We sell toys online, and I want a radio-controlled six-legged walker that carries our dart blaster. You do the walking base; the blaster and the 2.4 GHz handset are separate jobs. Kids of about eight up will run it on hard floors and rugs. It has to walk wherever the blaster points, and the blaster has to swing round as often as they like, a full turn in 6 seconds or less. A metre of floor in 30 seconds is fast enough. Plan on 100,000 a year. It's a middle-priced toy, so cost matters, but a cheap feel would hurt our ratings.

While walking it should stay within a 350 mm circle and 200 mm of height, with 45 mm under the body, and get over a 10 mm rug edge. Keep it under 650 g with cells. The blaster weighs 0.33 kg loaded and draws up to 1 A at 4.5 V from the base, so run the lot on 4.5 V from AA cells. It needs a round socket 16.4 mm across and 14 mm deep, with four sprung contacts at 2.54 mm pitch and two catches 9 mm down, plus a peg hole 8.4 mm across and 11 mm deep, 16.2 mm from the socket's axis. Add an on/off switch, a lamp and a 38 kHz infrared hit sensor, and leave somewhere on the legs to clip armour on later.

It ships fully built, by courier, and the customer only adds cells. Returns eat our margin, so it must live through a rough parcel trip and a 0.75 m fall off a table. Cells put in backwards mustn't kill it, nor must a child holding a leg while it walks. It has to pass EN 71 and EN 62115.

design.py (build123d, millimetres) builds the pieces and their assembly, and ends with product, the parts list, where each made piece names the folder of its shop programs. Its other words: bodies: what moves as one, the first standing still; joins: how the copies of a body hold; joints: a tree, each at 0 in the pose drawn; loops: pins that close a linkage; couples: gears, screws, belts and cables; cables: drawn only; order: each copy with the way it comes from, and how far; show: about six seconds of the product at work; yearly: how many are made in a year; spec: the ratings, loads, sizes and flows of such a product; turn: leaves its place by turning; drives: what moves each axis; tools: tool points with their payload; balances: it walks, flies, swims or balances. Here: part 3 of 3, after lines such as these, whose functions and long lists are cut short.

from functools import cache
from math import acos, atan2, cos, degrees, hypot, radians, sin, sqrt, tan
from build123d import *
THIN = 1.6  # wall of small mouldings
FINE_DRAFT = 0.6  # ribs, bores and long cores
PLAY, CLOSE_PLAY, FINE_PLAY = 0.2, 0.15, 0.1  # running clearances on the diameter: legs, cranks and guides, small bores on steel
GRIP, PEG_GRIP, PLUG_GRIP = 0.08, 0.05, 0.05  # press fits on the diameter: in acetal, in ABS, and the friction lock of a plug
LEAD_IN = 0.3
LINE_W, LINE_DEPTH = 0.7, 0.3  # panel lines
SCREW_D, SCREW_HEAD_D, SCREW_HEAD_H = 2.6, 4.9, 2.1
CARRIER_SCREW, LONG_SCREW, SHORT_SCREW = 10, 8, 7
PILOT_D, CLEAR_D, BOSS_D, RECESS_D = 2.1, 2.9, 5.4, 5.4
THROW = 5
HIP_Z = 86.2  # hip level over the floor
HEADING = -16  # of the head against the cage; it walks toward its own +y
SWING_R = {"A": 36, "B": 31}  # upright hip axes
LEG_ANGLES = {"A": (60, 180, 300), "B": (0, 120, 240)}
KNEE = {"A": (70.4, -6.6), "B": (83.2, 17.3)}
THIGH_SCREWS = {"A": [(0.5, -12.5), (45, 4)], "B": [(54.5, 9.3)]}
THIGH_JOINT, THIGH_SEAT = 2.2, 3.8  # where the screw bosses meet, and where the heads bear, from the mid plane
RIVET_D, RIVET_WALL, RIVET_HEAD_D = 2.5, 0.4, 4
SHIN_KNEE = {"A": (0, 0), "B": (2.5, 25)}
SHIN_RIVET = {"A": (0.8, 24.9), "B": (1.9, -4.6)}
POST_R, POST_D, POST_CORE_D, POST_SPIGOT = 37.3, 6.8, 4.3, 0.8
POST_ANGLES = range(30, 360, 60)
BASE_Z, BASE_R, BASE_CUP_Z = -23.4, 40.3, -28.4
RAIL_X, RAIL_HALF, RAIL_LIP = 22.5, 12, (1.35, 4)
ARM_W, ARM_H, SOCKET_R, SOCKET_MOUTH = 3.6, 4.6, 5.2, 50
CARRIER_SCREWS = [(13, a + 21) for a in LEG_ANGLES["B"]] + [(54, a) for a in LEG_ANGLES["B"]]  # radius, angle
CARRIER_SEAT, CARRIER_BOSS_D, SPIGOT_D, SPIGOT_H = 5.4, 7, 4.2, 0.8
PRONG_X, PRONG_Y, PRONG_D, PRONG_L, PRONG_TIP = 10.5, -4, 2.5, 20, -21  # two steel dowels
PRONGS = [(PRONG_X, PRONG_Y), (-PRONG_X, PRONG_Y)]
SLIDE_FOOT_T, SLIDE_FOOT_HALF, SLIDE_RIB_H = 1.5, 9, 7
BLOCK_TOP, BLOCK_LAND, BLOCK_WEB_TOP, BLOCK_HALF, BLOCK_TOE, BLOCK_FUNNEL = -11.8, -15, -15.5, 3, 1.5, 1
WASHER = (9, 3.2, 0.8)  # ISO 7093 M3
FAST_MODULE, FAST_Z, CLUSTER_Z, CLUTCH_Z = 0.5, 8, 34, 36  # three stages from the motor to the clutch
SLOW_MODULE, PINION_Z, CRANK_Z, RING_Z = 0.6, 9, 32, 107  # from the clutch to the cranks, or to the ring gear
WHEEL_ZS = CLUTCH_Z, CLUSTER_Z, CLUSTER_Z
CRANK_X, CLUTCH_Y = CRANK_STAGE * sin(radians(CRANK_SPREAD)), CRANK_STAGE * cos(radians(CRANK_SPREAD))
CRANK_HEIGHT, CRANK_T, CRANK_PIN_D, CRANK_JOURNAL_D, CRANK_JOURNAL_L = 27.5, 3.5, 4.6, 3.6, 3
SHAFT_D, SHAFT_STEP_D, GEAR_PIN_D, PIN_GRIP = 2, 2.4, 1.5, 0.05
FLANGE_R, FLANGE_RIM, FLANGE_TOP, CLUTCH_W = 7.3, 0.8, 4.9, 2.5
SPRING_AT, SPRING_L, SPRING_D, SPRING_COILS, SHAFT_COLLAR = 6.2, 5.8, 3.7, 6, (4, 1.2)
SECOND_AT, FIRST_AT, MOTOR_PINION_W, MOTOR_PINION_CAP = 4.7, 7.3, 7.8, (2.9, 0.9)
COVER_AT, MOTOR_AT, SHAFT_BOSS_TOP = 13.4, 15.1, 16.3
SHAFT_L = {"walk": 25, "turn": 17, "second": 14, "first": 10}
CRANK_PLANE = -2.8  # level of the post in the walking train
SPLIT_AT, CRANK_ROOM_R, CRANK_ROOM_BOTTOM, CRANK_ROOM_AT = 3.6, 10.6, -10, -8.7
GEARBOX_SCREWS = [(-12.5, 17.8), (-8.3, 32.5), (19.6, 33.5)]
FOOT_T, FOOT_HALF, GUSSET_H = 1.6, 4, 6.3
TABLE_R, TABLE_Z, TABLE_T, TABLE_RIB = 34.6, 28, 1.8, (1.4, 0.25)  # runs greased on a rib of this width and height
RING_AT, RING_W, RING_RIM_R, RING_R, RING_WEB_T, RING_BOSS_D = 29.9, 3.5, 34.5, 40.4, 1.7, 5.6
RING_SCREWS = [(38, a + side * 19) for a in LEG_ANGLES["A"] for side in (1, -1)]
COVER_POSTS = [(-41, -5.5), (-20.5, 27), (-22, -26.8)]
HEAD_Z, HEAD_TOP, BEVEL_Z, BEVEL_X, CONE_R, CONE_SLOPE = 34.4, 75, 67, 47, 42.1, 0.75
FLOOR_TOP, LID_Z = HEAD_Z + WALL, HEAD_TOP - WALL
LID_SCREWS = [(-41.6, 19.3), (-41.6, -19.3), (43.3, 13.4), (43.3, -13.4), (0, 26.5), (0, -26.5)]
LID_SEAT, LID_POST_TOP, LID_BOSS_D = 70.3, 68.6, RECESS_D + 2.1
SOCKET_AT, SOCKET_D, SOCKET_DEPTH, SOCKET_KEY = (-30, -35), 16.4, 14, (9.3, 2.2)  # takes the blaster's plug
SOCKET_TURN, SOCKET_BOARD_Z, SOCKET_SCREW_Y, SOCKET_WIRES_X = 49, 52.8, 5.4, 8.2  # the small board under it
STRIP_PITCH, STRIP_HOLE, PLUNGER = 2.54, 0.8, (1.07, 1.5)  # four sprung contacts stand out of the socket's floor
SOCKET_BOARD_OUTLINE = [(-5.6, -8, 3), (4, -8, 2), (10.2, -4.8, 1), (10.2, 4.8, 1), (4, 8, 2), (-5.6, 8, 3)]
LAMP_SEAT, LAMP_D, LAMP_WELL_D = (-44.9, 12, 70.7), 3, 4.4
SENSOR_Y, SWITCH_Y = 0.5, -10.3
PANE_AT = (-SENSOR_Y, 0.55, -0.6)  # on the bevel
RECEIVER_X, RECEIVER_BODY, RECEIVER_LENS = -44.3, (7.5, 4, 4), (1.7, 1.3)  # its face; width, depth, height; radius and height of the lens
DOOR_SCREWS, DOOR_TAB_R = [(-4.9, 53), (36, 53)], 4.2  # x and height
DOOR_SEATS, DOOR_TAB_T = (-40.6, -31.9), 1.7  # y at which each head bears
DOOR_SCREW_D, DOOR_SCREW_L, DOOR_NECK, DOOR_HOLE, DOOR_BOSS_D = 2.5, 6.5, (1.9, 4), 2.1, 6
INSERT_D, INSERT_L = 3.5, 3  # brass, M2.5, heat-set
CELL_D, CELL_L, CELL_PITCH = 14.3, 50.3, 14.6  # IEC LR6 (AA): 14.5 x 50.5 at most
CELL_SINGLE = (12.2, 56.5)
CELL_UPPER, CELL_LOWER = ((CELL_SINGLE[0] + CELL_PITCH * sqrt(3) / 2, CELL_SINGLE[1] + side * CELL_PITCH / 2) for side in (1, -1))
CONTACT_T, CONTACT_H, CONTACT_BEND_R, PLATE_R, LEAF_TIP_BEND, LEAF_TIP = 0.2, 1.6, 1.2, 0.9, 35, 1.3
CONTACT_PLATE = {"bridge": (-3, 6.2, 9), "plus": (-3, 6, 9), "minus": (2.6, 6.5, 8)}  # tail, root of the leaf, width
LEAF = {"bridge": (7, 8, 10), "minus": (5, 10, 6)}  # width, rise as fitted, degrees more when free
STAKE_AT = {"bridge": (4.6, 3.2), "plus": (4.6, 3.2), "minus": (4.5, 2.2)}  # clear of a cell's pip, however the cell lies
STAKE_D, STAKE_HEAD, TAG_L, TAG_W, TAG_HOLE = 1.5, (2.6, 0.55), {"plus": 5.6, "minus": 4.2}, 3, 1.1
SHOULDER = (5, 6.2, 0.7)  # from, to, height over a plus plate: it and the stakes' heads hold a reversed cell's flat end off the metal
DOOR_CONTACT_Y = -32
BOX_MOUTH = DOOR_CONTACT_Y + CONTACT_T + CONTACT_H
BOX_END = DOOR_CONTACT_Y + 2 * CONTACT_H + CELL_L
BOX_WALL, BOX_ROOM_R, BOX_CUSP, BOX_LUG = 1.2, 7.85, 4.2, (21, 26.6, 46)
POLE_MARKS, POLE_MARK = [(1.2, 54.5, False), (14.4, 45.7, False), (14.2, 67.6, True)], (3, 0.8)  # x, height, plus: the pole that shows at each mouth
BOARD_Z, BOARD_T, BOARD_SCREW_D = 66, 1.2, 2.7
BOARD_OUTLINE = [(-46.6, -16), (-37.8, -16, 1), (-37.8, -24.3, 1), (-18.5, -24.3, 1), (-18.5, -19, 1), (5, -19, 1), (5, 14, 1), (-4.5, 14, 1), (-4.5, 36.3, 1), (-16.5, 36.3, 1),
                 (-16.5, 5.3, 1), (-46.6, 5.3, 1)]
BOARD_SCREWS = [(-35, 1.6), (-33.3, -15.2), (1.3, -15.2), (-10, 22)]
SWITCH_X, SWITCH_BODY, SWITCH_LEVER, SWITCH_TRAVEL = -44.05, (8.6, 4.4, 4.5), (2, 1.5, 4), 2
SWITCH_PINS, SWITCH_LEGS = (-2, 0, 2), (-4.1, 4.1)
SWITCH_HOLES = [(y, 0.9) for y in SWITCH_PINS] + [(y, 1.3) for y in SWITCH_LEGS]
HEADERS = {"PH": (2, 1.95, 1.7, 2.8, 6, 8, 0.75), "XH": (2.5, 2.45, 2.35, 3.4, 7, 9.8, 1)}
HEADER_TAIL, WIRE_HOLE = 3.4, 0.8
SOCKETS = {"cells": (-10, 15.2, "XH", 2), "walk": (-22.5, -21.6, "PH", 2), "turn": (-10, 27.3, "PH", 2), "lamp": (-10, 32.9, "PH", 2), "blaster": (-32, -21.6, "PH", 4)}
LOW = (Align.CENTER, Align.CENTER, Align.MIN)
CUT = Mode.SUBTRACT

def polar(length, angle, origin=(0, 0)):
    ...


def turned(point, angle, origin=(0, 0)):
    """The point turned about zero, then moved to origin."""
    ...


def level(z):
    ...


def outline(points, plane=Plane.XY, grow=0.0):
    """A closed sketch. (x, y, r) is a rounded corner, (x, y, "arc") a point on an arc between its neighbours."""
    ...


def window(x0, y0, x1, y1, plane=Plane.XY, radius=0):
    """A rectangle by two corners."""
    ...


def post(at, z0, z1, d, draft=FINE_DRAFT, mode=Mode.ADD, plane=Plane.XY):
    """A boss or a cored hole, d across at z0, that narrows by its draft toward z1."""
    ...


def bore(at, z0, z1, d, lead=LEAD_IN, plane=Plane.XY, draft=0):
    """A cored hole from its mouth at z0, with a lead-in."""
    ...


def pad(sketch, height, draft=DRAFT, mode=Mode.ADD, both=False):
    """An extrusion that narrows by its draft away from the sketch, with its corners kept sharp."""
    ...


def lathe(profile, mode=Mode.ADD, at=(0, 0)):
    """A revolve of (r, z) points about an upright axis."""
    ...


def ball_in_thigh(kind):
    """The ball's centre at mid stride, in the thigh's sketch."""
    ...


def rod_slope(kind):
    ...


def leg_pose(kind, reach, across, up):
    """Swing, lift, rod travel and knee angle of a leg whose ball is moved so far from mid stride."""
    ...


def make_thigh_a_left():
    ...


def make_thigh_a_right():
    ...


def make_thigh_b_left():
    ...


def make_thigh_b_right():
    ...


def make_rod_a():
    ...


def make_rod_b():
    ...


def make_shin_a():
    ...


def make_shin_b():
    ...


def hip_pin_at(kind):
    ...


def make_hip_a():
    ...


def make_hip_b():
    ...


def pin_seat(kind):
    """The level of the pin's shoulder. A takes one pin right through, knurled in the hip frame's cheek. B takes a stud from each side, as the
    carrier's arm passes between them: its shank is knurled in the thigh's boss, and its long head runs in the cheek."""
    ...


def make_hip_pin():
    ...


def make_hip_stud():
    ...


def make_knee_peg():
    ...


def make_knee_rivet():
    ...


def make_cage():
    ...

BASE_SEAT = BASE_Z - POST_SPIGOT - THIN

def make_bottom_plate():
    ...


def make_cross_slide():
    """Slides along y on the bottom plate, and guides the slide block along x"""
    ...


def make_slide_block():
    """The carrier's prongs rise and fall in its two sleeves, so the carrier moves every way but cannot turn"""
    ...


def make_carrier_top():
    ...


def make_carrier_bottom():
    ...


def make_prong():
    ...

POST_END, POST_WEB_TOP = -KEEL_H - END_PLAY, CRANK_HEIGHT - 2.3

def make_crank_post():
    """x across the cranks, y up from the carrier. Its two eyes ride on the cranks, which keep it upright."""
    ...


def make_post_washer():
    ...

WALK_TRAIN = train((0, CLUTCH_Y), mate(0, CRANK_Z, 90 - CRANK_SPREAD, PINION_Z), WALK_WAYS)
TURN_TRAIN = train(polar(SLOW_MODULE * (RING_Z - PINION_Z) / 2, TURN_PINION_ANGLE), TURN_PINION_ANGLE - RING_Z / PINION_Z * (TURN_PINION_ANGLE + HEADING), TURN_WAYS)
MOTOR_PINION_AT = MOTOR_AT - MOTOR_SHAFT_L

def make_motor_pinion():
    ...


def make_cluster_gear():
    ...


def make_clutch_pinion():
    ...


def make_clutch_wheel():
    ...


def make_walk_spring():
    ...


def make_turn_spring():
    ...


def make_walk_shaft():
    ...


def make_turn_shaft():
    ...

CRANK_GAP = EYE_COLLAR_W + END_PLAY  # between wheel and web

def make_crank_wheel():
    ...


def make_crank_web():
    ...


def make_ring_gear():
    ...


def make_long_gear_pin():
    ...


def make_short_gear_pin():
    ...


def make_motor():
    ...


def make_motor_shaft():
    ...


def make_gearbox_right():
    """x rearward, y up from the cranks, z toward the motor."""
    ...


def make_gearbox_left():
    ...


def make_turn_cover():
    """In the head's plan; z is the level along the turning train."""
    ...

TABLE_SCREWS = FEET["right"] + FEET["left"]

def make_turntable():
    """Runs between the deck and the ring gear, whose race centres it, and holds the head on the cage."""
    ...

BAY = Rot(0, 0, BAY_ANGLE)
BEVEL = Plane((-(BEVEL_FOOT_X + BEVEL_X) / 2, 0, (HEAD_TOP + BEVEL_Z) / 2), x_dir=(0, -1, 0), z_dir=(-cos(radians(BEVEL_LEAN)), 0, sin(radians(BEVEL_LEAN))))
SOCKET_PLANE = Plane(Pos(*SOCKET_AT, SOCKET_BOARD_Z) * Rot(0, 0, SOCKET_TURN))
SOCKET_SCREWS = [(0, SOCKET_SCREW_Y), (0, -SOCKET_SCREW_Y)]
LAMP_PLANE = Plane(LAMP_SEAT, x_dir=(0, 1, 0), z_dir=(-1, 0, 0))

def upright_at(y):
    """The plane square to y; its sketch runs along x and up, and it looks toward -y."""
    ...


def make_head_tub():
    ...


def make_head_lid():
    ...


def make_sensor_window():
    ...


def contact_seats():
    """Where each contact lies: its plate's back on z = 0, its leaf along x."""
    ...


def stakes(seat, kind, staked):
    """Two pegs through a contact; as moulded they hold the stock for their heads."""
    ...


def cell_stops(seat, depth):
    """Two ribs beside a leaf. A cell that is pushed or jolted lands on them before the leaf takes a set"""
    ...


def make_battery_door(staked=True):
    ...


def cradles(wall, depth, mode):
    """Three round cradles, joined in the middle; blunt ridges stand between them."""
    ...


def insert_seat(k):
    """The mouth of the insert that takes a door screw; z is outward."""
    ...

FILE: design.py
@cache
def make_battery_box(staked=True):
    """Holds three AA cells side by side behind the door"""
    seats, (lug_x, lug_y, lug_z) = contact_seats(), BOX_LUG
    (left_x, screw_z), (right_x, _) = DOOR_SCREWS
    mouth, length, (mark_l, mark_w) = upright_at(BOX_MOUTH), BOX_END - BOX_MOUTH, POLE_MARK
    left_face, right_end = BOX_MOUTH - DOOR_SEATS[0] - DOOR_TAB_T, DOOR_TAB_T - DOOR_NECK[1] - INSERT_L
    with BuildPart() as part:
        cradles(BOX_WALL, length + BOX_WALL, Mode.ADD)
        extrude(outline([(left_x - 3.2, 37.2), (15.5, 37.2), (21, 44), (21, 70.5), (11.5, 70.5, 1.5), (8, 61), (4, screw_z + 3.3), (left_x - 3.2, screw_z + 3.3, 2.5)], mouth), -BOX_WALL)  # wing
        post((left_x, screw_z), 0, left_face, DOOR_BOSS_D, plane=mouth)
        post((right_x, screw_z), 0, right_end + LEAD_IN, DOOR_BOSS_D, plane=mouth)
        post((right_x, screw_z), right_end + LEAD_IN, right_end, DOOR_BOSS_D - 0.2, 45, plane=mouth)
        pad(window(right_x - 6, screw_z - 2, right_x - 1, screw_z + 2, mouth), right_end + LEAD_IN, FINE_DRAFT)  # ties that boss to the wall
        pad(window(lug_x - 3.4, lug_z, lug_x + 3.4, lug_z + FOOT_T + 0.03, upright_at(BOX_END + 0.5)), BOX_END + 0.5 - lug_y - 3, 0.5)
        flare = [(lug_x - CLEAR_D / 2 - 0.1, lug_y + 4), (lug_x - CLEAR_D / 2, lug_y), (lug_x, lug_y - CLEAR_D / 2, "arc"), (lug_x + CLEAR_D / 2, lug_y), (lug_x + CLEAR_D / 2 + 0.1, lug_y + 4)]
        extrude(outline(flare, level(lug_z - 0.5)), FOOT_T + 1, mode=CUT)
        cradles(0, length, CUT)
        for x, z, plus in POLE_MARKS:
            for across, up in ((mark_l, mark_w), (mark_w, mark_l))[: 1 + plus]:
                extrude(window(x - across / 2, z - up / 2, x + across / 2, z + up / 2, mouth), -LINE_DEPTH, mode=CUT)
        for name, kind in (("box bridge", "bridge"), ("plus", "plus")):
            tail, root, width = CONTACT_PLATE[kind]
            extrude(window(tail, -width / 2, root, width / 2, seats[name]), CONTACT_T - CONTACT_H)
            extrude(window(-BOX_ROOM_R, -2.5, -SHOULDER[0], 2.5, seats[name].offset(CONTACT_T + SHOULDER[2])), -SHOULDER[2] - CONTACT_H)
            stakes(seats[name], kind, staked)
        cell_stops(seats["box bridge"], 3)
        stakes(seats["minus"], "minus", staked)
        for name in ("plus", "minus"):  # windows for the solder tags
            heel = CONTACT_PLATE[name][0]
            extrude(window(heel - CONTACT_BEND_R - 0.8, -TAG_W / 2 - 0.3, heel, TAG_W / 2 + 0.3, seats[name]), -TAG_L[name], mode=CUT)
        for k in range(len(DOOR_SCREWS)):
            seat = Plane(insert_seat(k))
            bore((0, 0), DOOR_NECK[1] - DOOR_TAB_T, 0, INSERT_D + 0.2, 0.2, seat)  # the screw's thread rests here when it is undone
            bore((0, 0), 0, -INSERT_L, INSERT_D - GRIP, 0, seat)
        post((left_x, screw_z), -BOX_WALL, left_face, CLEAR_D, mode=CUT, plane=mouth)
    return part.part


def leaf_length(kind):
    """The straight of the leaf that brings its crest to the contact's height."""
    mid, rise = CONTACT_BEND_R + CONTACT_T / 2, radians(LEAF[kind][1])
    return (CONTACT_H - CONTACT_T - 2 * mid * (1 - cos(rise))) / sin(rise)


def contact(kind):
    """A plate with two holes for its stakes; a leaf runs on from its root, and a solder tag turns down from its tail."""
    (tail, root, width), (stake_x, stake_y), mid = CONTACT_PLATE[kind], STAKE_AT[kind], CONTACT_BEND_R + CONTACT_T / 2
    half = [(tail - 3, TAG_W / 2), (tail + 0.3, TAG_W / 2), (tail + 0.3, width / 2, 0.5)] if kind in TAG_L else [(tail, width / 2, PLATE_R)]
    half += [(root - 0.2, width / 2, PLATE_R), (root - 0.2, LEAF[kind][0] / 2), (root + 15, LEAF[kind][0] / 2)] if kind in LEAF else [(root, width / 2, PLATE_R)]
    with BuildPart() as part:
        with BuildSketch(Plane.XZ):
            with BuildLine():
                base = Line((tail, CONTACT_T / 2), (root, CONTACT_T / 2))
                if kind in LEAF:
                    rise = LEAF[kind][1]
                    knee = JernArc(base @ 1, (1, 0), mid, rise)
                    leaf = PolarLine(knee @ 1, leaf_length(kind), rise)
                    crest = JernArc(leaf @ 1, leaf % 1, mid, -LEAF_TIP_BEND)
                    PolarLine(crest @ 1, LEAF_TIP, rise - LEAF_TIP_BEND)
                if kind in TAG_L:
                    heel = JernArc(base @ 0, (-1, 0), mid, 90)
                    PolarLine(heel @ 1, TAG_L[kind] - mid, -90)
                offset(amount=CONTACT_T / 2, kind=Kind.INTERSECTION)
            make_face()
        extrude(amount=width / 2, both=True)
        extrude(outline(half + [(p[0], -p[1], *p[2:]) for p in half[::-1]]), width, both=True, mode=Mode.INTERSECT)
        for side in (1, -1):
            bore((stake_x, side * stake_y), CONTACT_T, 0, STAKE_D + 0.1, 0)
        if kind in TAG_L:
            bore((0, TAG_HOLE - TAG_L[kind]), tail, tail - 3, TAG_HOLE, 0, Plane.YZ)
    return part.part


@cache
def make_bridge_contact():
    return contact("bridge")


@cache
def make_plus_contact():
    return contact("plus")


@cache
def make_minus_contact():
    return contact("minus")


@cache
def make_door_insert():
    with BuildPart() as part:
        post((0, 0), 0, -INSERT_L, INSERT_D, 0)
        bore((0, 0), 0, -INSERT_L, DOOR_SCREW_D, 0)
    return part.part


# ================================================================ board and bought electrics
def socket_place(name):
    return Pos(*SOCKETS[name][:2]) * Rot(180, 0, 0)


def pin_row(poles, pitch):
    return [(k - (poles - 1) / 2) * pitch for k in range(poles)]


def socket_pins(name):
    x, y, series, poles = SOCKETS[name]
    return [(x + pin, y) for pin in pin_row(poles, HEADERS[series][0])]


@cache
def make_board():
    with BuildPart() as part:
        extrude(outline(BOARD_OUTLINE), BOARD_T)
        holes = [(at, BOARD_SCREW_D) for at in BOARD_SCREWS]
        holes += [((SWITCH_X, SWITCH_Y + y), d) for y, d in SWITCH_HOLES]
        holes += [(at, HEADERS[series][-1]) for name, (_, _, series, _) in SOCKETS.items() for at in socket_pins(name)]
        for at, d in holes:
            bore(at, BOARD_T, 0, d, 0)
    return part.part


def header_outline(series, poles, inset, z):
    pitch, end, back, front = HEADERS[series][:4]
    half = (poles - 1) * pitch / 2 + end - inset
    return window(-half, inset - front, half, back - inset, level(z))


@cache
def board_socket(series, poles):
    """A JST header: pins on x, mouth up."""
    pitch, _, _, front, height, _, hole = HEADERS[series]
    with BuildPart() as part:
        extrude(header_outline(series, poles, 0, 0), height)
        extrude(header_outline(series, poles, 0.5, 1.6), height, mode=CUT)
        extrude(window(-0.8, -front, 0.8, 1 - front, level(2.6)), height, mode=CUT)  # key
        for x in pin_row(poles, pitch):
            post((x, 0), 0, -HEADER_TAIL, hole - 0.05, 0)
    return part.part


@cache
def lead_plug(series, poles):
    _, _, _, front, _, mated, _ = HEADERS[series]
    with BuildPart() as part:
        extrude(header_outline(series, poles, 0.5 - PLUG_GRIP / 2, 1.6), mated - 1.6)
        extrude(window(-0.7, -front, 0.7, 1 - front, level(2.8)), mated - 2.8)
    return part.part


STRIP_PINS = [(x, 0) for x in pin_row(4, STRIP_PITCH)]
SOCKET_WIRES = [(SOCKET_WIRES_X, -y) for y in pin_row(4, HEADERS["PH"][0])]


def strip_outline(plane, grow=0.0):
    return window(-2 * STRIP_PITCH - grow, -STRIP_PITCH / 2 - grow, 2 * STRIP_PITCH + grow, STRIP_PITCH / 2 + grow, plane)


@cache
def make_contact_strip():
    """Four spring-loaded plungers, which meet flat pads on the blaster's plug; its body ends level with the socket's floor."""
    (plunger_d, plunger_h), top = PLUNGER, HEAD_TOP - SOCKET_DEPTH - SOCKET_BOARD_Z - BOARD_T
    with BuildPart() as part:
        extrude(strip_outline(Plane.XY), top)
        for at in STRIP_PINS:
            post(at, 0, -2.8, STRIP_HOLE - 0.1, 0)
            lathe([(0, top), (plunger_d / 2, top), (plunger_d / 2, top + plunger_h, 0.45), (0, top + plunger_h)], at=at)
    return part.part


@cache
def make_socket_board():
    """Carries the contact strip under the well in the lid"""
    with BuildPart() as part:
        extrude(outline(SOCKET_BOARD_OUTLINE), BOARD_T)
        for places, d in ((SOCKET_SCREWS, BOARD_SCREW_D), (STRIP_PINS, STRIP_HOLE), (SOCKET_WIRES, WIRE_HOLE)):
            for at in places:
                bore(at, BOARD_T, 0, d, 0)
    return part.part


@cache
def make_receiver():
    """Infrared receiver, side view: seats on z = 0, and its lens looks along -x at the sensor window."""
    (width, depth, height), (lens_r, lens_h) = RECEIVER_BODY, RECEIVER_LENS
    with BuildPart() as part:
        revolve(outline([(0, 0), (0, lens_r), (-0.7 * lens_h, 0.62 * lens_r, "arc"), (-lens_h, 0)], level(height / 2)), Axis((0, 0, height / 2), (1, 0, 0)))
        extrude(window(0, -width / 2, depth, width / 2), height)
    return part.part


@cache
def make_switch_body():
    """Right-angle slide switch: seats on z = 0, slides along x, lever toward -y."""
    length, width, height = SWITCH_BODY
    with BuildPart() as part:
        Box(length, height, width, align=LOW)
        with Locations((0, -height / 2, width / 2)):
            Box(SWITCH_LEVER[0] + SWITCH_TRAVEL + 0.2, 2, SWITCH_LEVER[1] + 0.2, mode=CUT)
        with Locations(*[(x, 0, -1.2) for x in SWITCH_PINS]):
            Box(0.6, 0.4, 2.4)
        with Locations(*[(x, 0, -1.2) for x in SWITCH_LEGS]):
            Box(0.3, 1.1, 2.4)
    return part.part


@cache
def make_switch_lever():
    with BuildPart() as part:
        with Locations((-SWITCH_TRAVEL / 2, 0.95 - SWITCH_BODY[2] / 2, SWITCH_BODY[1] / 2)):
            Box(SWITCH_LEVER[0], SWITCH_LEVER[2] + 0.95, SWITCH_LEVER[1], align=(Align.CENTER, Align.MAX, Align.CENTER))
    return part.part


@cache
def make_lamp():
    with BuildPart() as part:
        lathe([(0, 0), (1.9, 0), (1.9, 1), (LAMP_D / 2, 1), (LAMP_D / 2, 3.66), (1.06, 4.72, "arc"), (0, 5.16)])
        with Locations((1.27, 0, -2), (-1.27, 0, -2)):
            Box(0.5, 0.5, 4)
    return part.part


@cache
def make_cell():
    with BuildPart() as part:
        lathe([(0, 0), (CELL_D / 2, 0, 0.5), (CELL_D / 2, CELL_L - 1.2, 0.5), (2.55, CELL_L - 1.2), (2.55, CELL_L), (0, CELL_L)])
    return part.part


def cross_head(shank):
    head = SCREW_HEAD_D / 2
    lathe([*shank, (head, 0), (head, SCREW_HEAD_H, 0.9), (0, SCREW_HEAD_H)])
    for angle in (0, 90):
        with Locations(Pos(0, 0, SCREW_HEAD_H) * Rot(0, 0, angle)):
            Box(2.6, 0.6, 2.2, mode=CUT)


@cache
def screw(length):
    """Pan head, cross recess, for plastics."""
    with BuildPart() as part:
        cross_head([(0, -length), (0.3, -length), (SCREW_D / 2, 2 - length), (SCREW_D / 2, 0)])
    return part.part


@cache
def make_door_screw():
    r, (neck_d, neck_l) = DOOR_SCREW_D / 2, DOOR_NECK
    with BuildPart() as part:
        cross_head([(0, -DOOR_SCREW_L), (r - LEAD_IN, -DOOR_SCREW_L), (r, LEAD_IN - DOOR_SCREW_L), (r, -neck_l), (neck_d / 2, -neck_l), (neck_d / 2, 0)])
    return part.part


# ================================================================ where everything lies
FLIP = Rot(180, 0, 0)
BODY = Pos(0, 0, HIP_Z)
HEAD = BODY * Rot(0, 0, HEADING)
CARRIER_AT = polar(THROW, HEADING - 90)
CARRIER = BODY * Pos(*CARRIER_AT)
WALK = HEAD * Plane((CRANK_PLANE, 0, CRANK_HEIGHT), x_dir=(0, -1, 0), z_dir=(-1, 0, 0)).location
TURN = HEAD * Pos(0, 0, RING_AT)
TRAINS = {"walk": (WALK, WALK_TRAIN), "turn": (TURN, TURN_TRAIN)}
CRANKS = [WALK * Pos(x, 0, CRANK_PLANE) for x in (CRANK_X, -CRANK_X)]
BOARD = HEAD * Pos(0, 0, BOARD_Z)
SWITCH = BOARD * Pos(SWITCH_X, SWITCH_Y, BOARD_T) * Rot(0, 0, -90)
LAMP = HEAD * LAMP_PLANE.location * Pos(0, 0, -1)
SOCKET_BOARD = HEAD * SOCKET_PLANE.location
CONTACTS = {name: HEAD * BAY * seat.location for name, seat in contact_seats().items()}
CELLS = [HEAD * BAY * Pos(x, y, z) * Rot(turn, 0, 0) for (x, z), y, turn in (
    (CELL_SINGLE, DOOR_CONTACT_Y + CONTACT_H, -90), (CELL_UPPER, DOOR_CONTACT_Y + CONTACT_T + CELL_L, 90), (CELL_LOWER, DOOR_CONTACT_Y + CONTACT_H, -90))]
DOOR_SCREW_PLACES = [HEAD * BAY * upright_at(y).location * Pos(*at) for at, y in zip(DOOR_SCREWS, DOOR_SEATS)]


def gear_places(stage, z):
    """One shaft of both trains, counted from the clutch, at a level along it."""
    return [frame * Pos(*gears[stage][0], z) * Rot(0, 0, gears[stage][1]) for frame, gears in TRAINS.values()]


MOTORS = [frame * Pos(*gears[3][0], MOTOR_AT) * Rot(0, 180, 0) for frame, gears in TRAINS.values()]


def leg_places(kind, angle):
    swing, lift, travel, knee = leg_pose(kind, *turned(CARRIER_AT, -angle), 0)
    hip_place = BODY * Rot(0, 0, angle) * Pos(SWING_R[kind], 0) * Rot(0, 0, swing) * Rot(90, 0, 0)
    thigh = hip_place * Pos(*hip_pin_at(kind)) * Rot(0, 0, lift)
    shin_place = thigh * Pos(*KNEE[kind]) * Rot(0, 0, knee) * Pos(*SHIN_KNEE[kind]).inverse()
    return {"hip": hip_place, "thigh": thigh, "rod": thigh * Pos(*ball_in_thigh(kind)) * Rot(0, 0, rod_slope(kind)) * Pos(travel, 0), "shin": shin_place,
            "knee": thigh * Pos(*KNEE[kind]), "rivet": shin_place * Pos(*SHIN_RIVET[kind]),
            "screws": [thigh * Pos(*at, -THIGH_SEAT) * FLIP for at in THIGH_SCREWS[kind]],
            "pins": [hip_place * Pos(*hip_pin_at(kind)) * side * Pos(0, 0, pin_seat(kind)) for side in (Pos(), FLIP)]}


A_LEGS, B_LEGS = ([leg_places(kind, angle) for angle in LEG_ANGLES[kind]] for kind in "AB")

if __name__ == "__main__":
    long_screw, short_screw = screw(LONG_SCREW), screw(SHORT_SCREW)
    assembly = Compound(children=[
        BODY * make_cage(),  # Cage-1
        BODY * make_bottom_plate(),  # Bottom plate-1
        *[BODY * Pos(*polar(POST_R, angle), BASE_SEAT) * FLIP * long_screw for angle in POST_ANGLES],  # Base screw
        BODY * Pos(0, 0, RING_AT) * make_ring_gear(),  # Ring gear-1
        *[BODY * Pos(*polar(*at), RING_AT + RING_WEB_T) * short_screw for at in RING_SCREWS],  # Ring screw
        BODY * Pos(0, CARRIER_AT[1]) * make_cross_slide(),  # Cross slide-1
        CARRIER * make_slide_block(),  # Slide block-1
        CARRIER * make_carrier_top(),  # Carrier top-1
        CARRIER * make_carrier_bottom(),  # Carrier bottom-1

        *[CARRIER * Pos(*polar(*at), CARRIER_SEAT) * screw(CARRIER_SCREW) for at in CARRIER_SCREWS],  # Carrier screw
        *[CARRIER * Pos(*at, PRONG_TIP) * make_prong() for at in PRONGS],  # Prong
        WALK * Pos(THROW, -CRANK_HEIGHT, CRANK_PLANE) * make_crank_post(),  # Crank post-1
        CARRIER * Pos(0, 0, POST_END - WASHER[2]) * make_post_washer(),  # Post washer-1
        CARRIER * Pos(0, 0, POST_END - WASHER[2]) * FLIP * long_screw,  # Post screw-1
        *[leg["hip"] * make_hip_a() for leg in A_LEGS],  # Hip A
        *[leg["hip"] * make_hip_b() for leg in B_LEGS],  # Hip B
        *[leg["pins"][0] * make_hip_pin() for leg in A_LEGS],  # Hip pin
        *[place * make_hip_stud() for leg in B_LEGS for place in leg["pins"]],  # Hip stud
        *[leg["thigh"] * make_thigh_a_left() for leg in A_LEGS],  # Thigh A left
        *[leg["thigh"] * make_thigh_a_right() for leg in A_LEGS],  # Thigh A right
        *[leg["thigh"] * make_thigh_b_left() for leg in B_LEGS],  # Thigh B left
        *[leg["thigh"] * make_thigh_b_right() for leg in B_LEGS],  # Thigh B right
        *[place * long_screw for leg in A_LEGS + B_LEGS for place in leg["screws"]],  # Thigh screw
        *[leg["rod"] * make_rod_a() for leg in A_LEGS],  # Rod A
        *[leg["rod"] * make_rod_b() for leg in B_LEGS],  # Rod B
        *[leg["shin"] * make_shin_a() for leg in A_LEGS],  # Shin A
        *[leg["shin"] * make_shin_b() for leg in B_LEGS],  # Shin B
        *[leg["knee"] * side * make_knee_peg() for leg in A_LEGS + B_LEGS for side in (Pos(), FLIP)],  # Knee peg
        *[leg["rivet"] * make_knee_rivet() for leg in A_LEGS + B_LEGS],  # Knee rivet
        HEAD * make_turntable(),  # Turntable-1
        HEAD * make_head_tub(),  # Head tub-1
        HEAD * make_head_lid(),  # Head lid-1
        *[HEAD * Pos(*at, FLOOR_TOP + FOOT_T) * long_screw for at in TABLE_SCREWS],  # Table screw
        *[HEAD * Pos(*at, LID_SEAT) * long_screw for at in LID_SCREWS],  # Lid screw
        WALK * make_gearbox_left(),  # Gearbox left-1
        WALK * make_gearbox_right(),  # Gearbox right-1
        *[WALK * Pos(*at, SPLIT_AT - THIN) * FLIP * long_screw for at in GEARBOX_SCREWS],  # Gearbox screw
        *[crank * Pos(0, 0, CRANK_GAP / 2) * make_crank_wheel() for crank in CRANKS],  # Crank wheel
        *[crank * Pos(0, 0, -CRANK_GAP / 2) * make_crank_web() for crank in CRANKS],  # Crank web
        TURN * make_turn_cover(),  # Turn cover-1
        *[TURN * Pos(*at, MOTOR_AT) * long_screw for at in COVER_POSTS],  # Cover screw
        gear_places(0, 0)[0] * make_walk_shaft(),  # Walk shaft-1
        gear_places(0, 0)[1] * make_turn_shaft(),  # Turn shaft-1
        *[place * make_clutch_pinion() for place in gear_places(0, 0)],  # Clutch pinion
        *[place * make_clutch_wheel() for place in gear_places(0, FLANGE_TOP)],  # Clutch wheel
        gear_places(0, SPRING_AT)[0] * make_walk_spring(),  # Walk spring-1
        gear_places(0, SPRING_AT)[1] * make_turn_spring(),  # Turn spring-1
        *[place * make_long_gear_pin() for place in gear_places(1, MOTOR_AT - SHAFT_L["second"])],  # Long gear pin
        *[place * make_short_gear_pin() for place in gear_places(2, MOTOR_AT - SHAFT_L["first"])],  # Short gear pin
        *[place * make_cluster_gear() for place in gear_places(1, SECOND_AT) + gear_places(2, FIRST_AT)],  # Cluster gear
        *[place * make_motor_pinion() for place in gear_places(3, MOTOR_PINION_AT)],  # Motor pinion
        *[place * make_motor() for place in MOTORS],  # Motor
        *[place * make_motor_shaft() for place in MOTORS],  # Motor shaft
        HEAD * BAY * make_battery_box(),  # Battery box-1
        HEAD * BAY * Pos(*BOX_LUG[:2], BOX_LUG[2] + FOOT_T) * long_screw,  # Box screw-1
        HEAD * BAY * make_battery_door(),  # Battery door-1
        *[place * make_door_screw() for place in DOOR_SCREW_PLACES],  # Door screw
        *[HEAD * BAY * insert_seat(k) * make_door_insert() for k in range(len(DOOR_SCREWS))],  # Door insert
        *[CONTACTS[name] * make_bridge_contact() for name in ("door return", "door bridge", "box bridge")],  # Bridge contact
        CONTACTS["plus"] * make_plus_contact(),  # Plus contact-1
        CONTACTS["minus"] * make_minus_contact(),  # Minus contact-1
        *[place * make_cell() for place in CELLS],  # Cell
        BOARD * make_board(),  # Board-1
        *[BOARD * Pos(*at) * FLIP * short_screw for at in BOARD_SCREWS],  # Board screw
        BOARD * socket_place("cells") * board_socket("XH", 2),  # Supply socket-1
        BOARD * socket_place("cells") * lead_plug("XH", 2),  # Supply plug-1
        *[BOARD * socket_place(name) * board_socket("PH", 2) for name in ("walk", "turn", "lamp")],  # Two-pole socket
        *[BOARD * socket_place(name) * lead_plug("PH", 2) for name in ("walk", "turn", "lamp")],  # Two-pole plug
        BOARD * socket_place("blaster") * board_socket("PH", 4),  # Four-pole socket-1
        BOARD * socket_place("blaster") * lead_plug("PH", 4),  # Four-pole plug-1
        BOARD * Pos(RECEIVER_X, SENSOR_Y, BOARD_T) * make_receiver(),  # Receiver-1
        SWITCH * make_switch_body(),  # Switch-1
        SWITCH * make_switch_lever(),  # Switch lever-1
        LAMP * make_lamp(),  # Lamp-1
        HEAD * BEVEL.location * Pos(*PANE_AT) * make_sensor_window(),  # Sensor window-1
        SOCKET_BOARD * make_socket_board(),  # Socket board-1
        SOCKET_BOARD * Pos(0, 0, BOARD_T) * make_contact_strip(),  # Contact strip-1
        *[SOCKET_BOARD * Pos(*at) * FLIP * short_screw for at in SOCKET_SCREWS],  # Socket screw
    ])


# ================================================================ product
def point(place, *at):
    return [round(v, 4) for v in (place * Pos(*at)).position]


def way(place, *along):
    return [round(v, 6) for v in (place * Pos(*along)).position - place.position]


def copies(name, count, first=1):
    return [f"{name}-{k}" for k in range(first, first + count)]


def made(name, material, finish, **words):
    return {name: {"folder": name.lower().replace(" ", "_"), "material": material, "finish": finish, **words}}


def bought(name, what, **words):
    return {name: {"bought": what, **words}}


def hinge(name, on, moves, place, along=(0, 0, 1), **words):
    return {"name": name, "type": "hinge", "on": on, "moves": moves, "at": point(place), "axis": way(place, *along), **words}


def slide(name, on, moves, place, along, **words):
    return {**hinge(name, on, moves, place, along, **words), "type": "slide"}


def put(names, place=BODY, along=None, travel=0):
    names = [names] if isinstance(names, str) else names
    return {"put": names, "from": way(place, *along), "travel": travel} if along else {"put": names}


def put_by(name, place, *moves):
    return {"put": [name], "path": [way(place, *move) for move in moves]}


def group(name, *steps):
    return {"group": name, "steps": list(steps)}


UP, DOWN = (0, 0, 1), (0, 0, -1)
BLACK, GREY, ORANGE, NATURAL = "#141416 plastic", "#9b9fa0 plastic", "#ff6a1e plastic", "#ece9df plastic"
MOTOR = "small brushed DC motor 130, 1.5 to 4.5 V, 12500 rpm at 3 V, knurled shaft"
SLIDE_SWITCH = "slide switch SK-12D07, one pole, right angle, 0.3 A 30 V"

pieces = {}
for name in ("Cage", "Bottom plate", "Head tub", "Head lid"):
    pieces |= made(name, "ABS", BLACK)
for name in ("Thigh A left", "Thigh A right", "Thigh B left", "Thigh B right"):
    pieces |= made(name, "ABS", GREY)
for name in ("Shin A", "Shin B"):
    pieces |= made(name, "ABS", ORANGE)
for name in ("Battery box", "Battery door"):
    pieces |= made(name, "ABS", BLACK, set=True)
for name in ("Crank wheel", "Crank web", "Clutch pinion", "Clutch wheel", "Cluster gear", "Motor pinion", "Ring gear"):
    pieces |= made(name, "acetal (POM)", NATURAL)
for name in ("Hip A", "Hip B", "Carrier top", "Carrier bottom", "Cross slide", "Turntable"):
    pieces |= made(name, "acetal (POM)", BLACK)
for name in ("Crank post", "Slide block", "Gearbox left", "Gearbox right", "Turn cover"):
    pieces |= made(name, "PA6", BLACK)
for name in ("Rod A", "Rod B"):
    pieces |= made(name, "PA6-GF30", GREY)
for name in ("Hip pin", "Hip stud", "Walk shaft", "Turn shaft"):
    pieces |= made(name, "cold-heading steel C10C", "nickel steel")
for name in ("Bridge contact", "Minus contact"):
    pieces |= made(name, "spring steel", "nickel steel", flexible=True)
pieces |= made("Plus contact", "spring steel", "nickel steel") | made("Knee peg", "acetal (POM)", GREY) | made("Sensor window", "PC", "#2a1216 plastic")
pieces |= made("Walk spring", "spring steel", "steel") | made("Turn spring", "spring steel", "steel")
pieces |= made("Board", "FR4", "green") | made("Socket board", "FR4", "green")
for name in ("Base", "Post", "Thigh", "Table", "Lid", "Gearbox", "Cover", "Box"):
    pieces |= bought(f"{name} screw", f"TAPPING {SCREW_D}x{LONG_SCREW}", finish="blackened steel")
for name in ("Ring", "Board", "Socket"):
    pieces |= bought(f"{name} screw", f"TAPPING {SCREW_D}x{SHORT_SCREW}", finish="blackened steel")
for name, key in (("Long gear pin", "second"), ("Short gear pin", "first")):
    pieces |= bought(name, f"ISO2338 {GEAR_PIN_D}x{SHAFT_L[key]}")
pieces |= bought("Carrier screw", f"TAPPING {SCREW_D}x{CARRIER_SCREW}", finish="blackened steel") | bought("Prong", f"ISO2338 {PRONG_D}x{PRONG_L}")
pieces |= bought("Door insert", f"INSERT M{DOOR_SCREW_D}x{INSERT_L}")
pieces |= bought("Door screw", f"captive pan head screw M{DOOR_SCREW_D} x {DOOR_SCREW_L}, necked shank, cross recess", material="steel", finish="blackened steel", grams=0.45,
                 threads=[{"male": True, "d": DOOR_SCREW_D, "pitch": 0.45, "from": [0, 0, -DOOR_NECK[1]], "to": [0, 0, -DOOR_SCREW_L]}])
PLUGS = {"Supply": ("B2B-XH-A", "XHP-2", 3, 1), "Two-pole": ("B2B-PH-K", "PHR-2", 2, 3), "Four-pole": ("B4B-PH-K", "PHR-4", 2, 1)}  # header, housing, amperes, copies
for name, (header, housing, amperes, _) in PLUGS.items():
    pieces |= bought(f"{name} socket", f"JST header {header}, top entry, {amperes} A", material="PA6", finish=NATURAL, grams=0.2)
    pieces |= bought(f"{name} plug", f"JST plug {housing} with crimp contacts, {amperes} A", material="PA6", finish=NATURAL, grams=0.15)
pieces |= bought("Contact strip", "spring-loaded contact strip, 4 poles, pitch 2.54, stroke 1.4, gold-plated, 2 A", material="PA6", finish=BLACK, grams=0.5)
pieces |= bought("Receiver", "infrared receiver TSOP6238TR, side view, 38 kHz, 2.5 to 5.5 V", material="PC", finish=BLACK, grams=0.15)
pieces |= bought("Post washer", "large or penny washer ISO7093 M3, 9 x 0.8, zinc steel", material="mild steel", finish="zinc steel", grams=0.35)
pieces |= bought("Knee rivet", f"tubular rivet {RIVET_D} x {RIVET_WALL} x 22, DIN 7340, steel", material="steel", finish="nickel steel", grams=0.5, set=True)
pieces |= bought("Motor", MOTOR, material="steel", finish="zinc steel", grams=16.1) | bought("Motor shaft", MOTOR, material="steel", finish="steel", grams=0.9)
pieces |= bought("Switch", SLIDE_SWITCH, material="zinc steel", finish="zinc steel", grams=0.37) | bought("Switch lever", SLIDE_SWITCH, material="pom", finish=BLACK, grams=0.04)
pieces |= bought("Lamp", "LED 3", finish="#37d96a plastic") | bought("Cell", "CELL AA", grams=23)

HEAD_PIECES = ["Turntable-1", "Head tub-1", "Head lid-1", "Gearbox left-1", "Gearbox right-1", "Turn cover-1", "Battery box-1", "Box screw-1", "Battery door-1",
               "Plus contact-1", "Minus contact-1", "Board-1", "Switch-1", "Receiver-1", "Lamp-1", "Sensor window-1", "Socket board-1", "Contact strip-1"]
SOCKET_COPIES, PLUG_COPIES = ([copy for name, (*_, count) in PLUGS.items() for copy in copies(f"{name} {half}", count)] for half in ("socket", "plug"))
HEAD_PIECES += SOCKET_COPIES + PLUG_COPIES
for name, count in (("Table screw", 4), ("Lid screw", 6), ("Gearbox screw", 3), ("Cover screw", 3), ("Board screw", 4), ("Socket screw", 2), ("Door screw", 2), ("Door insert", 2),
                    ("Long gear pin", 2), ("Short gear pin", 2), ("Motor", 2), ("Bridge contact", 3), ("Cell", 3)):
    HEAD_PIECES += copies(name, count)

bodies = {
    "cage": ["Cage-1", "Bottom plate-1", "Ring gear-1", *copies("Base screw", 6), *copies("Ring screw", 6)],
    "head": HEAD_PIECES,
    "rear crank": ["Crank wheel-1", "Crank web-1"],
    "front crank": ["Crank wheel-2", "Crank web-2"],
    "post": ["Crank post-1", "Post washer-1", "Post screw-1"],
    "carrier": ["Carrier top-1", "Carrier bottom-1", *copies("Carrier screw", 6), *copies("Prong", 2)],
    "cross slide": ["Cross slide-1"],
    "slide block": ["Slide block-1"],
    "switch": ["Switch lever-1"],
}
joints = [
    hinge("turn", "cage", "head", HEAD * Pos(0, 0, TABLE_Z)),
    hinge("walk", "head", "rear crank", CRANKS[0]),
    hinge("front crank", "head", "front crank", CRANKS[1]),
    hinge("post", "rear crank", "post", CRANKS[0] * Pos(THROW, 0)),
    hinge("swivel", "post", "carrier", CARRIER),
    slide("cross slide", "cage", "cross slide", BODY * Pos(0, CARRIER_AT[1], BASE_Z), (0, 1, 0)),
    slide("slide block", "cross slide", "slide block", CARRIER * Pos(0, PRONG_Y, BASE_Z), (1, 0, 0)),
    slide("switch", "head", "switch", SWITCH * Pos(0, 0, SWITCH_BODY[1] / 2), (1, 0, 0), range=[0, SWITCH_TRAVEL]),
]
loops = [
    {"between": ["post", "front crank"], "at": point(CRANKS[1], THROW, 0), "axis": way(WALK, *UP)},
    *[{"between": ["slide block", "carrier"], "type": "slot", "at": point(CARRIER, *at, BLOCK_LAND + 1), "axis": [0, 1, 0], "along": UP} for at in PRONGS],
]
couples = [
    {"follows": "walk clutch", "drive": "walk", "ratio": -CRANK_Z / PINION_Z, "between": ["Clutch pinion-1", "Crank wheel-1"]},
    {"follows": "front crank", "drive": "walk clutch", "ratio": -PINION_Z / CRANK_Z, "between": ["Crank wheel-2", "Clutch pinion-1"]},
    {"follows": "turn clutch", "drive": "turn", "ratio": -RING_Z / PINION_Z, "between": ["Clutch pinion-2", "Ring gear-1"]},
]
joins = [[f"Crank web-{k}", f"Crank wheel-{k}", "press"] for k in (1, 2)]
joins += [["Bridge contact-1", "Battery door-1", "stake"], ["Bridge contact-2", "Battery door-1", "stake"]]
joins += [[name, "Battery box-1", "stake"] for name in ("Bridge contact-3", "Plus contact-1", "Minus contact-1")]
joins += [[name, "Battery box-1", "press"] for name in copies("Door insert", 2)] + [[name, "Carrier bottom-1", "press"] for name in copies("Prong", 2)]
joins += [["Long gear pin-1", "Gearbox right-1", "press"], ["Short gear pin-1", "Gearbox right-1", "press"], ["Long gear pin-2", "Turntable-1", "press"]]
joins += [[name, "Board-1", "solder"] for name in (*SOCKET_COPIES, "Switch-1", "Receiver-1")]
# the plugs hold by their friction lock, and pull out by hand
joins += [[plug, socket, "press"] for plug, socket in zip(PLUG_COPIES, SOCKET_COPIES)]
joins += [["Lamp-1", "Head lid-1", "glue"], ["Contact strip-1", "Socket board-1", "solder"], ["Sensor window-1", "Head lid-1", "glue"]]
joins += [["Motor-1", "Gearbox left-1", "press"], ["Motor-2", "Turn cover-1", "press"]]

for k, drive in enumerate(TRAINS):
    n, shaft_name = k + 1, f"{drive.title()} shaft-1"
    stages = {"clutch": [shaft_name, f"Clutch pinion-{n}", f"Clutch wheel-{n}", f"{drive.title()} spring-1"],
              "second": [f"Cluster gear-{n}"], "first": [f"Cluster gear-{n + 2}"], "rotor": [f"Motor shaft-{n}", f"Motor pinion-{n}"]}
    for stage, (name, members) in enumerate(stages.items()):
        bodies[f"{drive} {name}"] = members
        joints.append(hinge(f"{drive} {name}", "head", f"{drive} {name}", gear_places(stage, FIRST_AT)[k]))
    wheels = [f"Clutch wheel-{n}", f"Cluster gear-{n}", f"Cluster gear-{n + 2}", f"Motor pinion-{n}"]
    for slow, fast, wheel, pinion, count in zip(stages, list(stages)[1:], wheels, wheels[1:], WHEEL_ZS):
        couples.append({"follows": f"{drive} {fast}", "drive": f"{drive} {slow}", "ratio": -count / FAST_Z, "between": [pinion, wheel]})
    joins += [[f"Clutch pinion-{n}", shaft_name, "press"], [f"Motor pinion-{n}", f"Motor shaft-{n}", "press"]]


def thigh_screws(kind, n):
    count = len(THIGH_SCREWS[kind])
    return copies("Thigh screw", count, 1 + count * (n - 1) + 3 * len(THIGH_SCREWS["A"]) * (kind == "B"))


LEGS = [(kind, n, 3 * (kind == "B") + n, leg) for kind, legs in (("A", A_LEGS), ("B", B_LEGS)) for n, leg in enumerate(legs, 1)]
for kind, n, number, leg in LEGS:
    hip_body, thigh_body, rod_body, shin_body = (f"{link} {kind}{n}" for link in ("hip", "thigh", "rod", "shin"))
    halves, pegs = [f"Thigh {kind} right-{n}", f"Thigh {kind} left-{n}"], copies("Knee peg", 2, 2 * number - 1)
    bodies |= {hip_body: [f"Hip {kind}-{n}"], thigh_body: [*halves, *pegs, *thigh_screws(kind, n)], rod_body: [f"Rod {kind}-{n}"], shin_body: [f"Shin {kind}-{n}", f"Knee rivet-{number}"]}
    if kind == "A":
        bodies[hip_body].append(f"Hip pin-{n}")
        joins.append([f"Hip pin-{n}", f"Hip A-{n}", "press"])
    else:
        studs = copies("Hip stud", 2, 2 * n - 1)
        bodies[thigh_body] += studs
        joins += [[*halves, "press"]] + [[stud, half, "press"] for stud, half in zip(studs, halves)]
    joints += [hinge(f"swing {kind}{n}", "cage", hip_body, leg["hip"], (0, 1, 0)), hinge(f"lift {kind}{n}", hip_body, thigh_body, leg["thigh"]),
               slide(f"push {kind}{n}", thigh_body, rod_body, leg["rod"], (1, 0, 0)), hinge(f"knee {kind}{n}", thigh_body, shin_body, leg["knee"])]
    loops += [{"between": [rod_body, "carrier"], "type": "ball", "at": point(leg["rod"])},
              {"between": [rod_body, shin_body], "type": "slot", "at": point(leg["rivet"]), "axis": way(leg["rod"], *UP), "along": way(leg["rod"], 0, 1, 0)}]
    joins += [[peg, half, "snap"] for peg, half in zip(pegs, halves)]
    joins.append([f"Knee rivet-{number}", f"Shin {kind}-{n}", "stake"])


def thigh_steps(kind, n, leg):
    """The two halves close round the push rod."""
    halves = [put_by(f"Thigh {kind} {side}-{n}", leg["thigh"], (0, 0, across * (SOCKET_R + 0.4)), (40, 0, 0), (0, 45, 0)) for side, across in (("right", 1), ("left", -1))]
    return [*halves, put(thigh_screws(kind, n), leg["thigh"], DOWN, 17)]


def knee_steps(kind, n, number, leg):
    return [put(f"Shin {kind}-{n}", leg["shin"], (1, 0, 0), 45), put(f"Knee peg-{2 * number - 1}", leg["knee"], UP, 12),
            put(f"Knee peg-{2 * number}", leg["knee"], DOWN, 12), put(f"Knee rivet-{number}", leg["knee"], UP, 25)]


def clutch_group(n, drive):
    names = f"{drive.title()} spring-1", f"Clutch wheel-{n}", f"Clutch pinion-{n}"
    return group(f"{drive} clutch", put(f"{drive.title()} shaft-1"), *[put(name, TRAINS[drive][0], DOWN, 23) for name in names])


def motor_group(n, drive):
    return group(f"{drive} motor", put([f"Motor-{n}", f"Motor shaft-{n}"]), put(f"Motor pinion-{n}", TRAINS[drive][0], DOWN, 10))


order = [
    put("Cage-1"), put("Turntable-1", BODY, UP, 15), put("Ring gear-1", BODY, UP, 15), put(copies("Ring screw", 6), BODY, UP, 15),
    put("Head tub-1", BODY, UP, 15),
    clutch_group(2, "turn"), put("@turn clutch", BODY, UP, 50), put(["Long gear pin-2", "Short gear pin-2"], BODY, UP, 45),
    put("Cluster gear-2", BODY, UP, 45), put("Cluster gear-4", BODY, UP, 45), put("Turn cover-1", BODY, UP, 40), put(copies("Cover screw", 3), BODY, UP, 40),
    motor_group(2, "turn"), put("@turn motor", BODY, UP, 40),
    group("cranks", put("Crank post-1"), put(copies("Crank wheel", 2), WALK, UP, 15), put(copies("Crank web", 2), WALK, DOWN, 10)),
    clutch_group(1, "walk"), motor_group(1, "walk"),
    group("gearbox", put("Gearbox right-1"), put("@cranks", WALK, UP, 20), put("@walk clutch", WALK, UP, 30), put(["Long gear pin-1", "Short gear pin-1"], WALK, UP, 15),
          put("Cluster gear-1", WALK, UP, 15), put("Cluster gear-3", WALK, UP, 15), put("Gearbox left-1", WALK, UP, 20), put(copies("Gearbox screw", 3), WALK, DOWN, 15),
          put("@walk motor", WALK, UP, 25)),
    put("@gearbox", BODY, UP, 80), put(copies("Table screw", 4), BODY, UP, 45),
    group("battery box", put("Battery box-1"), put(copies("Door insert", 2), HEAD * BAY, (0, -1, 0), 10),
          put(["Bridge contact-3", "Plus contact-1", "Minus contact-1"], HEAD * BAY, (0, -1, 0), 60)),
    put("@battery box", BODY, UP, 45), put("Box screw-1", BODY, UP, 35),
    group("board", put("Board-1"), put("Receiver-1", BODY, UP, 8), put(SOCKET_COPIES, BODY, DOWN, 8), put(["Switch-1", "Switch lever-1"], BODY, UP, 8)),
    group("socket board", put("Socket board-1"), put("Contact strip-1", BODY, UP, 8)),
    # the lid stands on its left edge over the tub, within reach of the leads, while the plugs go in
    group("lid", put("Head lid-1"), put("Sensor window-1", HEAD * BEVEL.location, DOWN, 7), put_by("Lamp-1", LAMP, (0, 0, -5), (0, 10, 0)),
          put("@socket board", BODY, DOWN, 12), put(copies("Socket screw", 2), BODY, DOWN, 10), put_by("@board", HEAD, (2.5, 0, 0), (0, 0, -25)),
          put(copies("Board screw", 4), BODY, DOWN, 15), put(PLUG_COPIES, BODY, DOWN, 15)),
    put("@lid", BODY, UP, 25), put(copies("Lid screw", 6), BODY, UP, 15),
    put(copies("Cell", 3), HEAD * BAY, (0, -1, 0), 70),
    group("door", put("Battery door-1"), put(copies("Bridge contact", 2), HEAD * BAY, (0, 1, 0), 15), put(copies("Door screw", 2), HEAD * BAY, (0, -1, 0), 12)),
    put("@door", HEAD * BAY, (0, -1, 0), 30),
    *[group(f"leg A{n}", put(f"Rod A-{n}"), *thigh_steps(kind, n, leg), put(f"Hip A-{n}", leg["hip"], (-1, 0, 0), 45), put(f"Hip pin-{n}", leg["hip"], UP, 30),
            *knee_steps(kind, n, number, leg)) for kind, n, number, leg in LEGS[:3]],
    # The legs are built in a nest, which holds carrier, shins and hip frames as drawn until the bottom plate is on
    group("legs", put("Carrier bottom-1"), put(copies("Prong", 2), BODY, DOWN, 10), *[put(f"@leg A{n}", BODY, UP, 40) for n in (1, 2, 3)], put(copies("Rod B", 3), BODY, UP, 20),
          put("Carrier top-1", BODY, UP, 30), put(copies("Carrier screw", 6), BODY, UP, 20),
          *[step for kind, n, number, leg in LEGS[3:] for step in (
              *thigh_steps(kind, n, leg), put_by(f"Hip B-{n}", leg["thigh"], (50, 0, 0), (0, 3, 0), (55, 0, 0)), put(f"Hip stud-{2 * n - 1}", leg["hip"], UP, 8),
              put(f"Hip stud-{2 * n}", leg["hip"], DOWN, 8), *knee_steps(kind, n, number, leg))]),
    put("@legs", BODY, DOWN, 70), put("Post washer-1", BODY, DOWN, 30), put("Post screw-1", BODY, DOWN, 35),
    group("slides", put("Slide block-1"), put("Cross slide-1", BODY, UP, 15)),
    group("bottom", put("Bottom plate-1"), put_by("@slides", BODY, (0, SLIDE_FOOT_HALF + RAIL_LIP[1] + PLAY - CARRIER_AT[1], 0), (0, 0, 12))),
    put("@bottom", BODY, DOWN, 70), put(copies("Base screw", 6), BODY, DOWN, 20),
]

RED, WIRE_D, SUPPLY_D = "red rubber", 0.9, 1.3  # 0.13 and 0.33 mm2
FORE, AFT, LEFT, RIGHT = (0, 1, 0), (0, -1, 0), (-1, 0, 0), (1, 0, 0)


def lead(finish, *stations, d=WIRE_D):
    """A wire in the head, through (place, direction) in the head's plan."""
    return {"d": d, "finish": finish, "through": [["head", point(HEAD, *at), way(HEAD, *Vector(along).normalized())] for at, along in stations]}


def from_plug(name, pole):
    return (*socket_pins(name)[pole], BOARD_Z - HEADERS[SOCKETS[name][2]][5]), DOWN


def solder_tag(name):
    return point(BAY * contact_seats()[name].location, CONTACT_PLATE[name][0] - CONTACT_BEND_R - CONTACT_T / 2, 0, TAG_HOLE - TAG_L[name])

# Electrics
# Supply: three AA cells in series, 4.5 V, by two leads of 0.33 mm2 and a 3 A plug to the board's 3 A fuse, and on through two transistors back to back:
#   one blocks reversed cells, and the slide switch opens the other.
#   4.5 V: one bridge of the DRV8833 (1.5 A) for each motor, which sense resistors limit to 1.25 A (walking) and 0.67 A (turning), both 0.5 A running;
#   and the blaster's contacts (1 A, flat cable, with a fuse of their own). All at their limits draw 2.96 A.
#   2.8 V from the regulator, 40 mA: controller, radio, infrared receiver and lamp. They run on until the cells sag to 2.9 V.
# The leads below, in pairs: cells, walking motor, turning motor, lamp; then the four cores of the flat cable to the socket board.
# The first six hang in loops in the free corners of the tub, so that the lid can be stood on its left edge to reach their plugs.
# The slide switch cuts both rails. No brake or encoder is fitted, and no wire leaves the head, so it turns without end.
cables = [
    lead(RED, from_plug("cells", 1), ((-8, 21.5, 50), (0.2, 1, 0)), ((-5.3, 28, 57), (0.2, 0.3, 1)), ((1, 33.5, 68), (1, 0.4, 0)), ((7.5, 35.5, 61), DOWN), ((7.5, 36.5, 47), DOWN),
         ((14, 35.5, 40.5), (1, -0.4, 0)), (solder_tag("plus"), (0.5, -0.5, 1)), d=SUPPLY_D),
    lead("black rubber", from_plug("cells", 0), ((-11, 22, 45), (0, 1, -0.6)), ((-9, 31, 42), (0.4, 1, 0)), ((-1.5, 36.5, 42), RIGHT), ((5, 29.5, 44), AFT),
         ((3.5, 10, 44.5), AFT), ((3.5, -18, 44), AFT), (solder_tag("minus"), (0.3, -1, -0.5)), d=SUPPLY_D),
    lead(RED, from_plug("walk", 0), ((-18.5, -25.8, 51), (1, -0.4, -0.1)), ((-12.2, -31, 50), (0.1, -1, 0)), ((-17.5, -36, 49), LEFT), ((-31, -32, 47.5), (-1, 0.6, 0)),
         ((-37.2, -23.5, 49), (-0.1, 1, 0.5)), ((-37.5, -18, 58.5), (0, 0.2, 1)), ((-38.2, -13.8, 63.6), (-0.3, 1, 0.1)), ((-39.5, -10.7, 63.7), (-0.4, 1, 0))),
    lead("black rubber", from_plug("walk", 1), ((-17.5, -24.3, 52.5), (1, -0.4, -0.1)), ((-10.5, -30.5, 51), (0, -1, -0.3)), ((-16, -35.5, 47.5), (-1, 0, -0.2)), ((-30.5, -31, 46.2), (-1, 0.6, 0)),
         ((-36.2, -23, 48), (-0.1, 1, 0.5)), ((-36.4, -17.6, 58.5), (0, 0.2, 1)), ((-36.4, -13, 63.6), FORE), ((-35, -8.5, 63.7), FORE), ((-37.9, -4.3, 63.7), (-1, 0.6, 0))),
    lead(RED, from_plug("turn", 0), ((-12, 31, 50), (-0.3, 1, -0.5)), ((-17, 33.8, 48.7), (-1, -0.2, 0)), ((-22, 29, 56), (-0.2, -0.3, 1)), ((-22, 27.5, 66), UP),
         ((-25, 22.7, 70.45), (-0.6, -1, 0))),
    lead("black rubber", from_plug("turn", 1), ((-10.5, 32, 49), (-0.3, 1, -0.5)), ((-17, 35, 47.5), (-1, -0.2, 0)), ((-24, 29.5, 55), (-0.2, -0.3, 1)), ((-25.5, 27.5, 66), UP),
         ((-30, 22.8, 70.45), (-1, -1, 0))),
    lead("black rubber", from_plug("lamp", 0), ((-15.1, 32.2, 53.8), (-1, -0.25, 0)), ((-19.1, 30.9, 58), UP), ((-18, 30, 66), UP), ((-19.5, 25.5, 71.8), (-0.4, -1, 0)), ((-27, 20.2, 71.2), LEFT),
         ((-33.8, 15, 70.7), (-0.2, -1, 0)), (point(LAMP_PLANE.location, -1.27, 0, -5), LEFT)),
    lead(RED, from_plug("lamp", 1), ((-14.2, 33.7, 52.5), LEFT), ((-19.8, 32.3, 58), UP), ((-19.4, 31, 66), UP), ((-21, 26, 71.8), (-0.5, -1, 0)), ((-28, 21.4, 71.6), LEFT),
         ((-34.8, 16.8, 70.7), (-0.7, -1, 0)), (point(LAMP_PLANE.location, 1.27, 0, -5), LEFT)),
    *[lead("grey rubber", from_plug("blaster", pole), ((-32 - y, -21.8, 53), DOWN), ((-28.5 - y, -25.3 + 0.3 * y, 48.2), (1, -1.1, 0)), (point(SOCKET_PLANE.location, x, y), UP))
      for pole, (x, y) in enumerate(SOCKET_WIRES)],
]

product = {
    "name": "Six-legged walking base of a radio-controlled dart blaster",
    "yearly": 100000,
    "pieces": pieces,
    "bodies": bodies,
    "joins": joins,
    "joints": joints,
    "loops": loops,
    "couples": couples,
    # A motor gives 0.82 mN m at 0.5 A and 13300 rpm; 60 % of it gets through the four greased stages. The clutches set the peaks.
    # Walking, 289 : 1: with the blaster on, foot scrub and guides counted, a step asks 0.13 N m (root mean square) and at its hardest 0.21 on a hard floor,
    # 0.27 on carpet. The clutch lets go at 0.33 (1 A), which cells at 1 V still reach; the current limit lies at 0.42.
    # Turning, 966 : 1: the turntable's friction is 0.11 N m while stepping; the clutch lets go at 0.58, and the current limit lies at 0.69.
    "drives": [{"joint": "walk", "by": ["Motor-1", "Motor shaft-1"], "rated": 0.14, "peak": 0.33, "speed": 275},
               {"joint": "turn", "by": ["Motor-2", "Motor shaft-2"], "rated": 0.47, "peak": 0.58, "speed": 82}],
    "tools": [{"on": "Head lid-1", "at": point(HEAD, 0, 0, HEAD_TOP), "payload_kg": 0.33}],
    "balances": True,
    "cables": cables,
    "order": order,
    "show": [{"move": {"walk": 720, "turn": 0}, "seconds": 2.7, "steady": True}, {"move": {"walk": 720, "turn": 180}, "seconds": 2.2, "steady": True},
             {"move": {"walk": 1080, "turn": 180}, "seconds": 1.4, "steady": True}],
    "spec": {"grams": 560, "volts": 4.5},
}
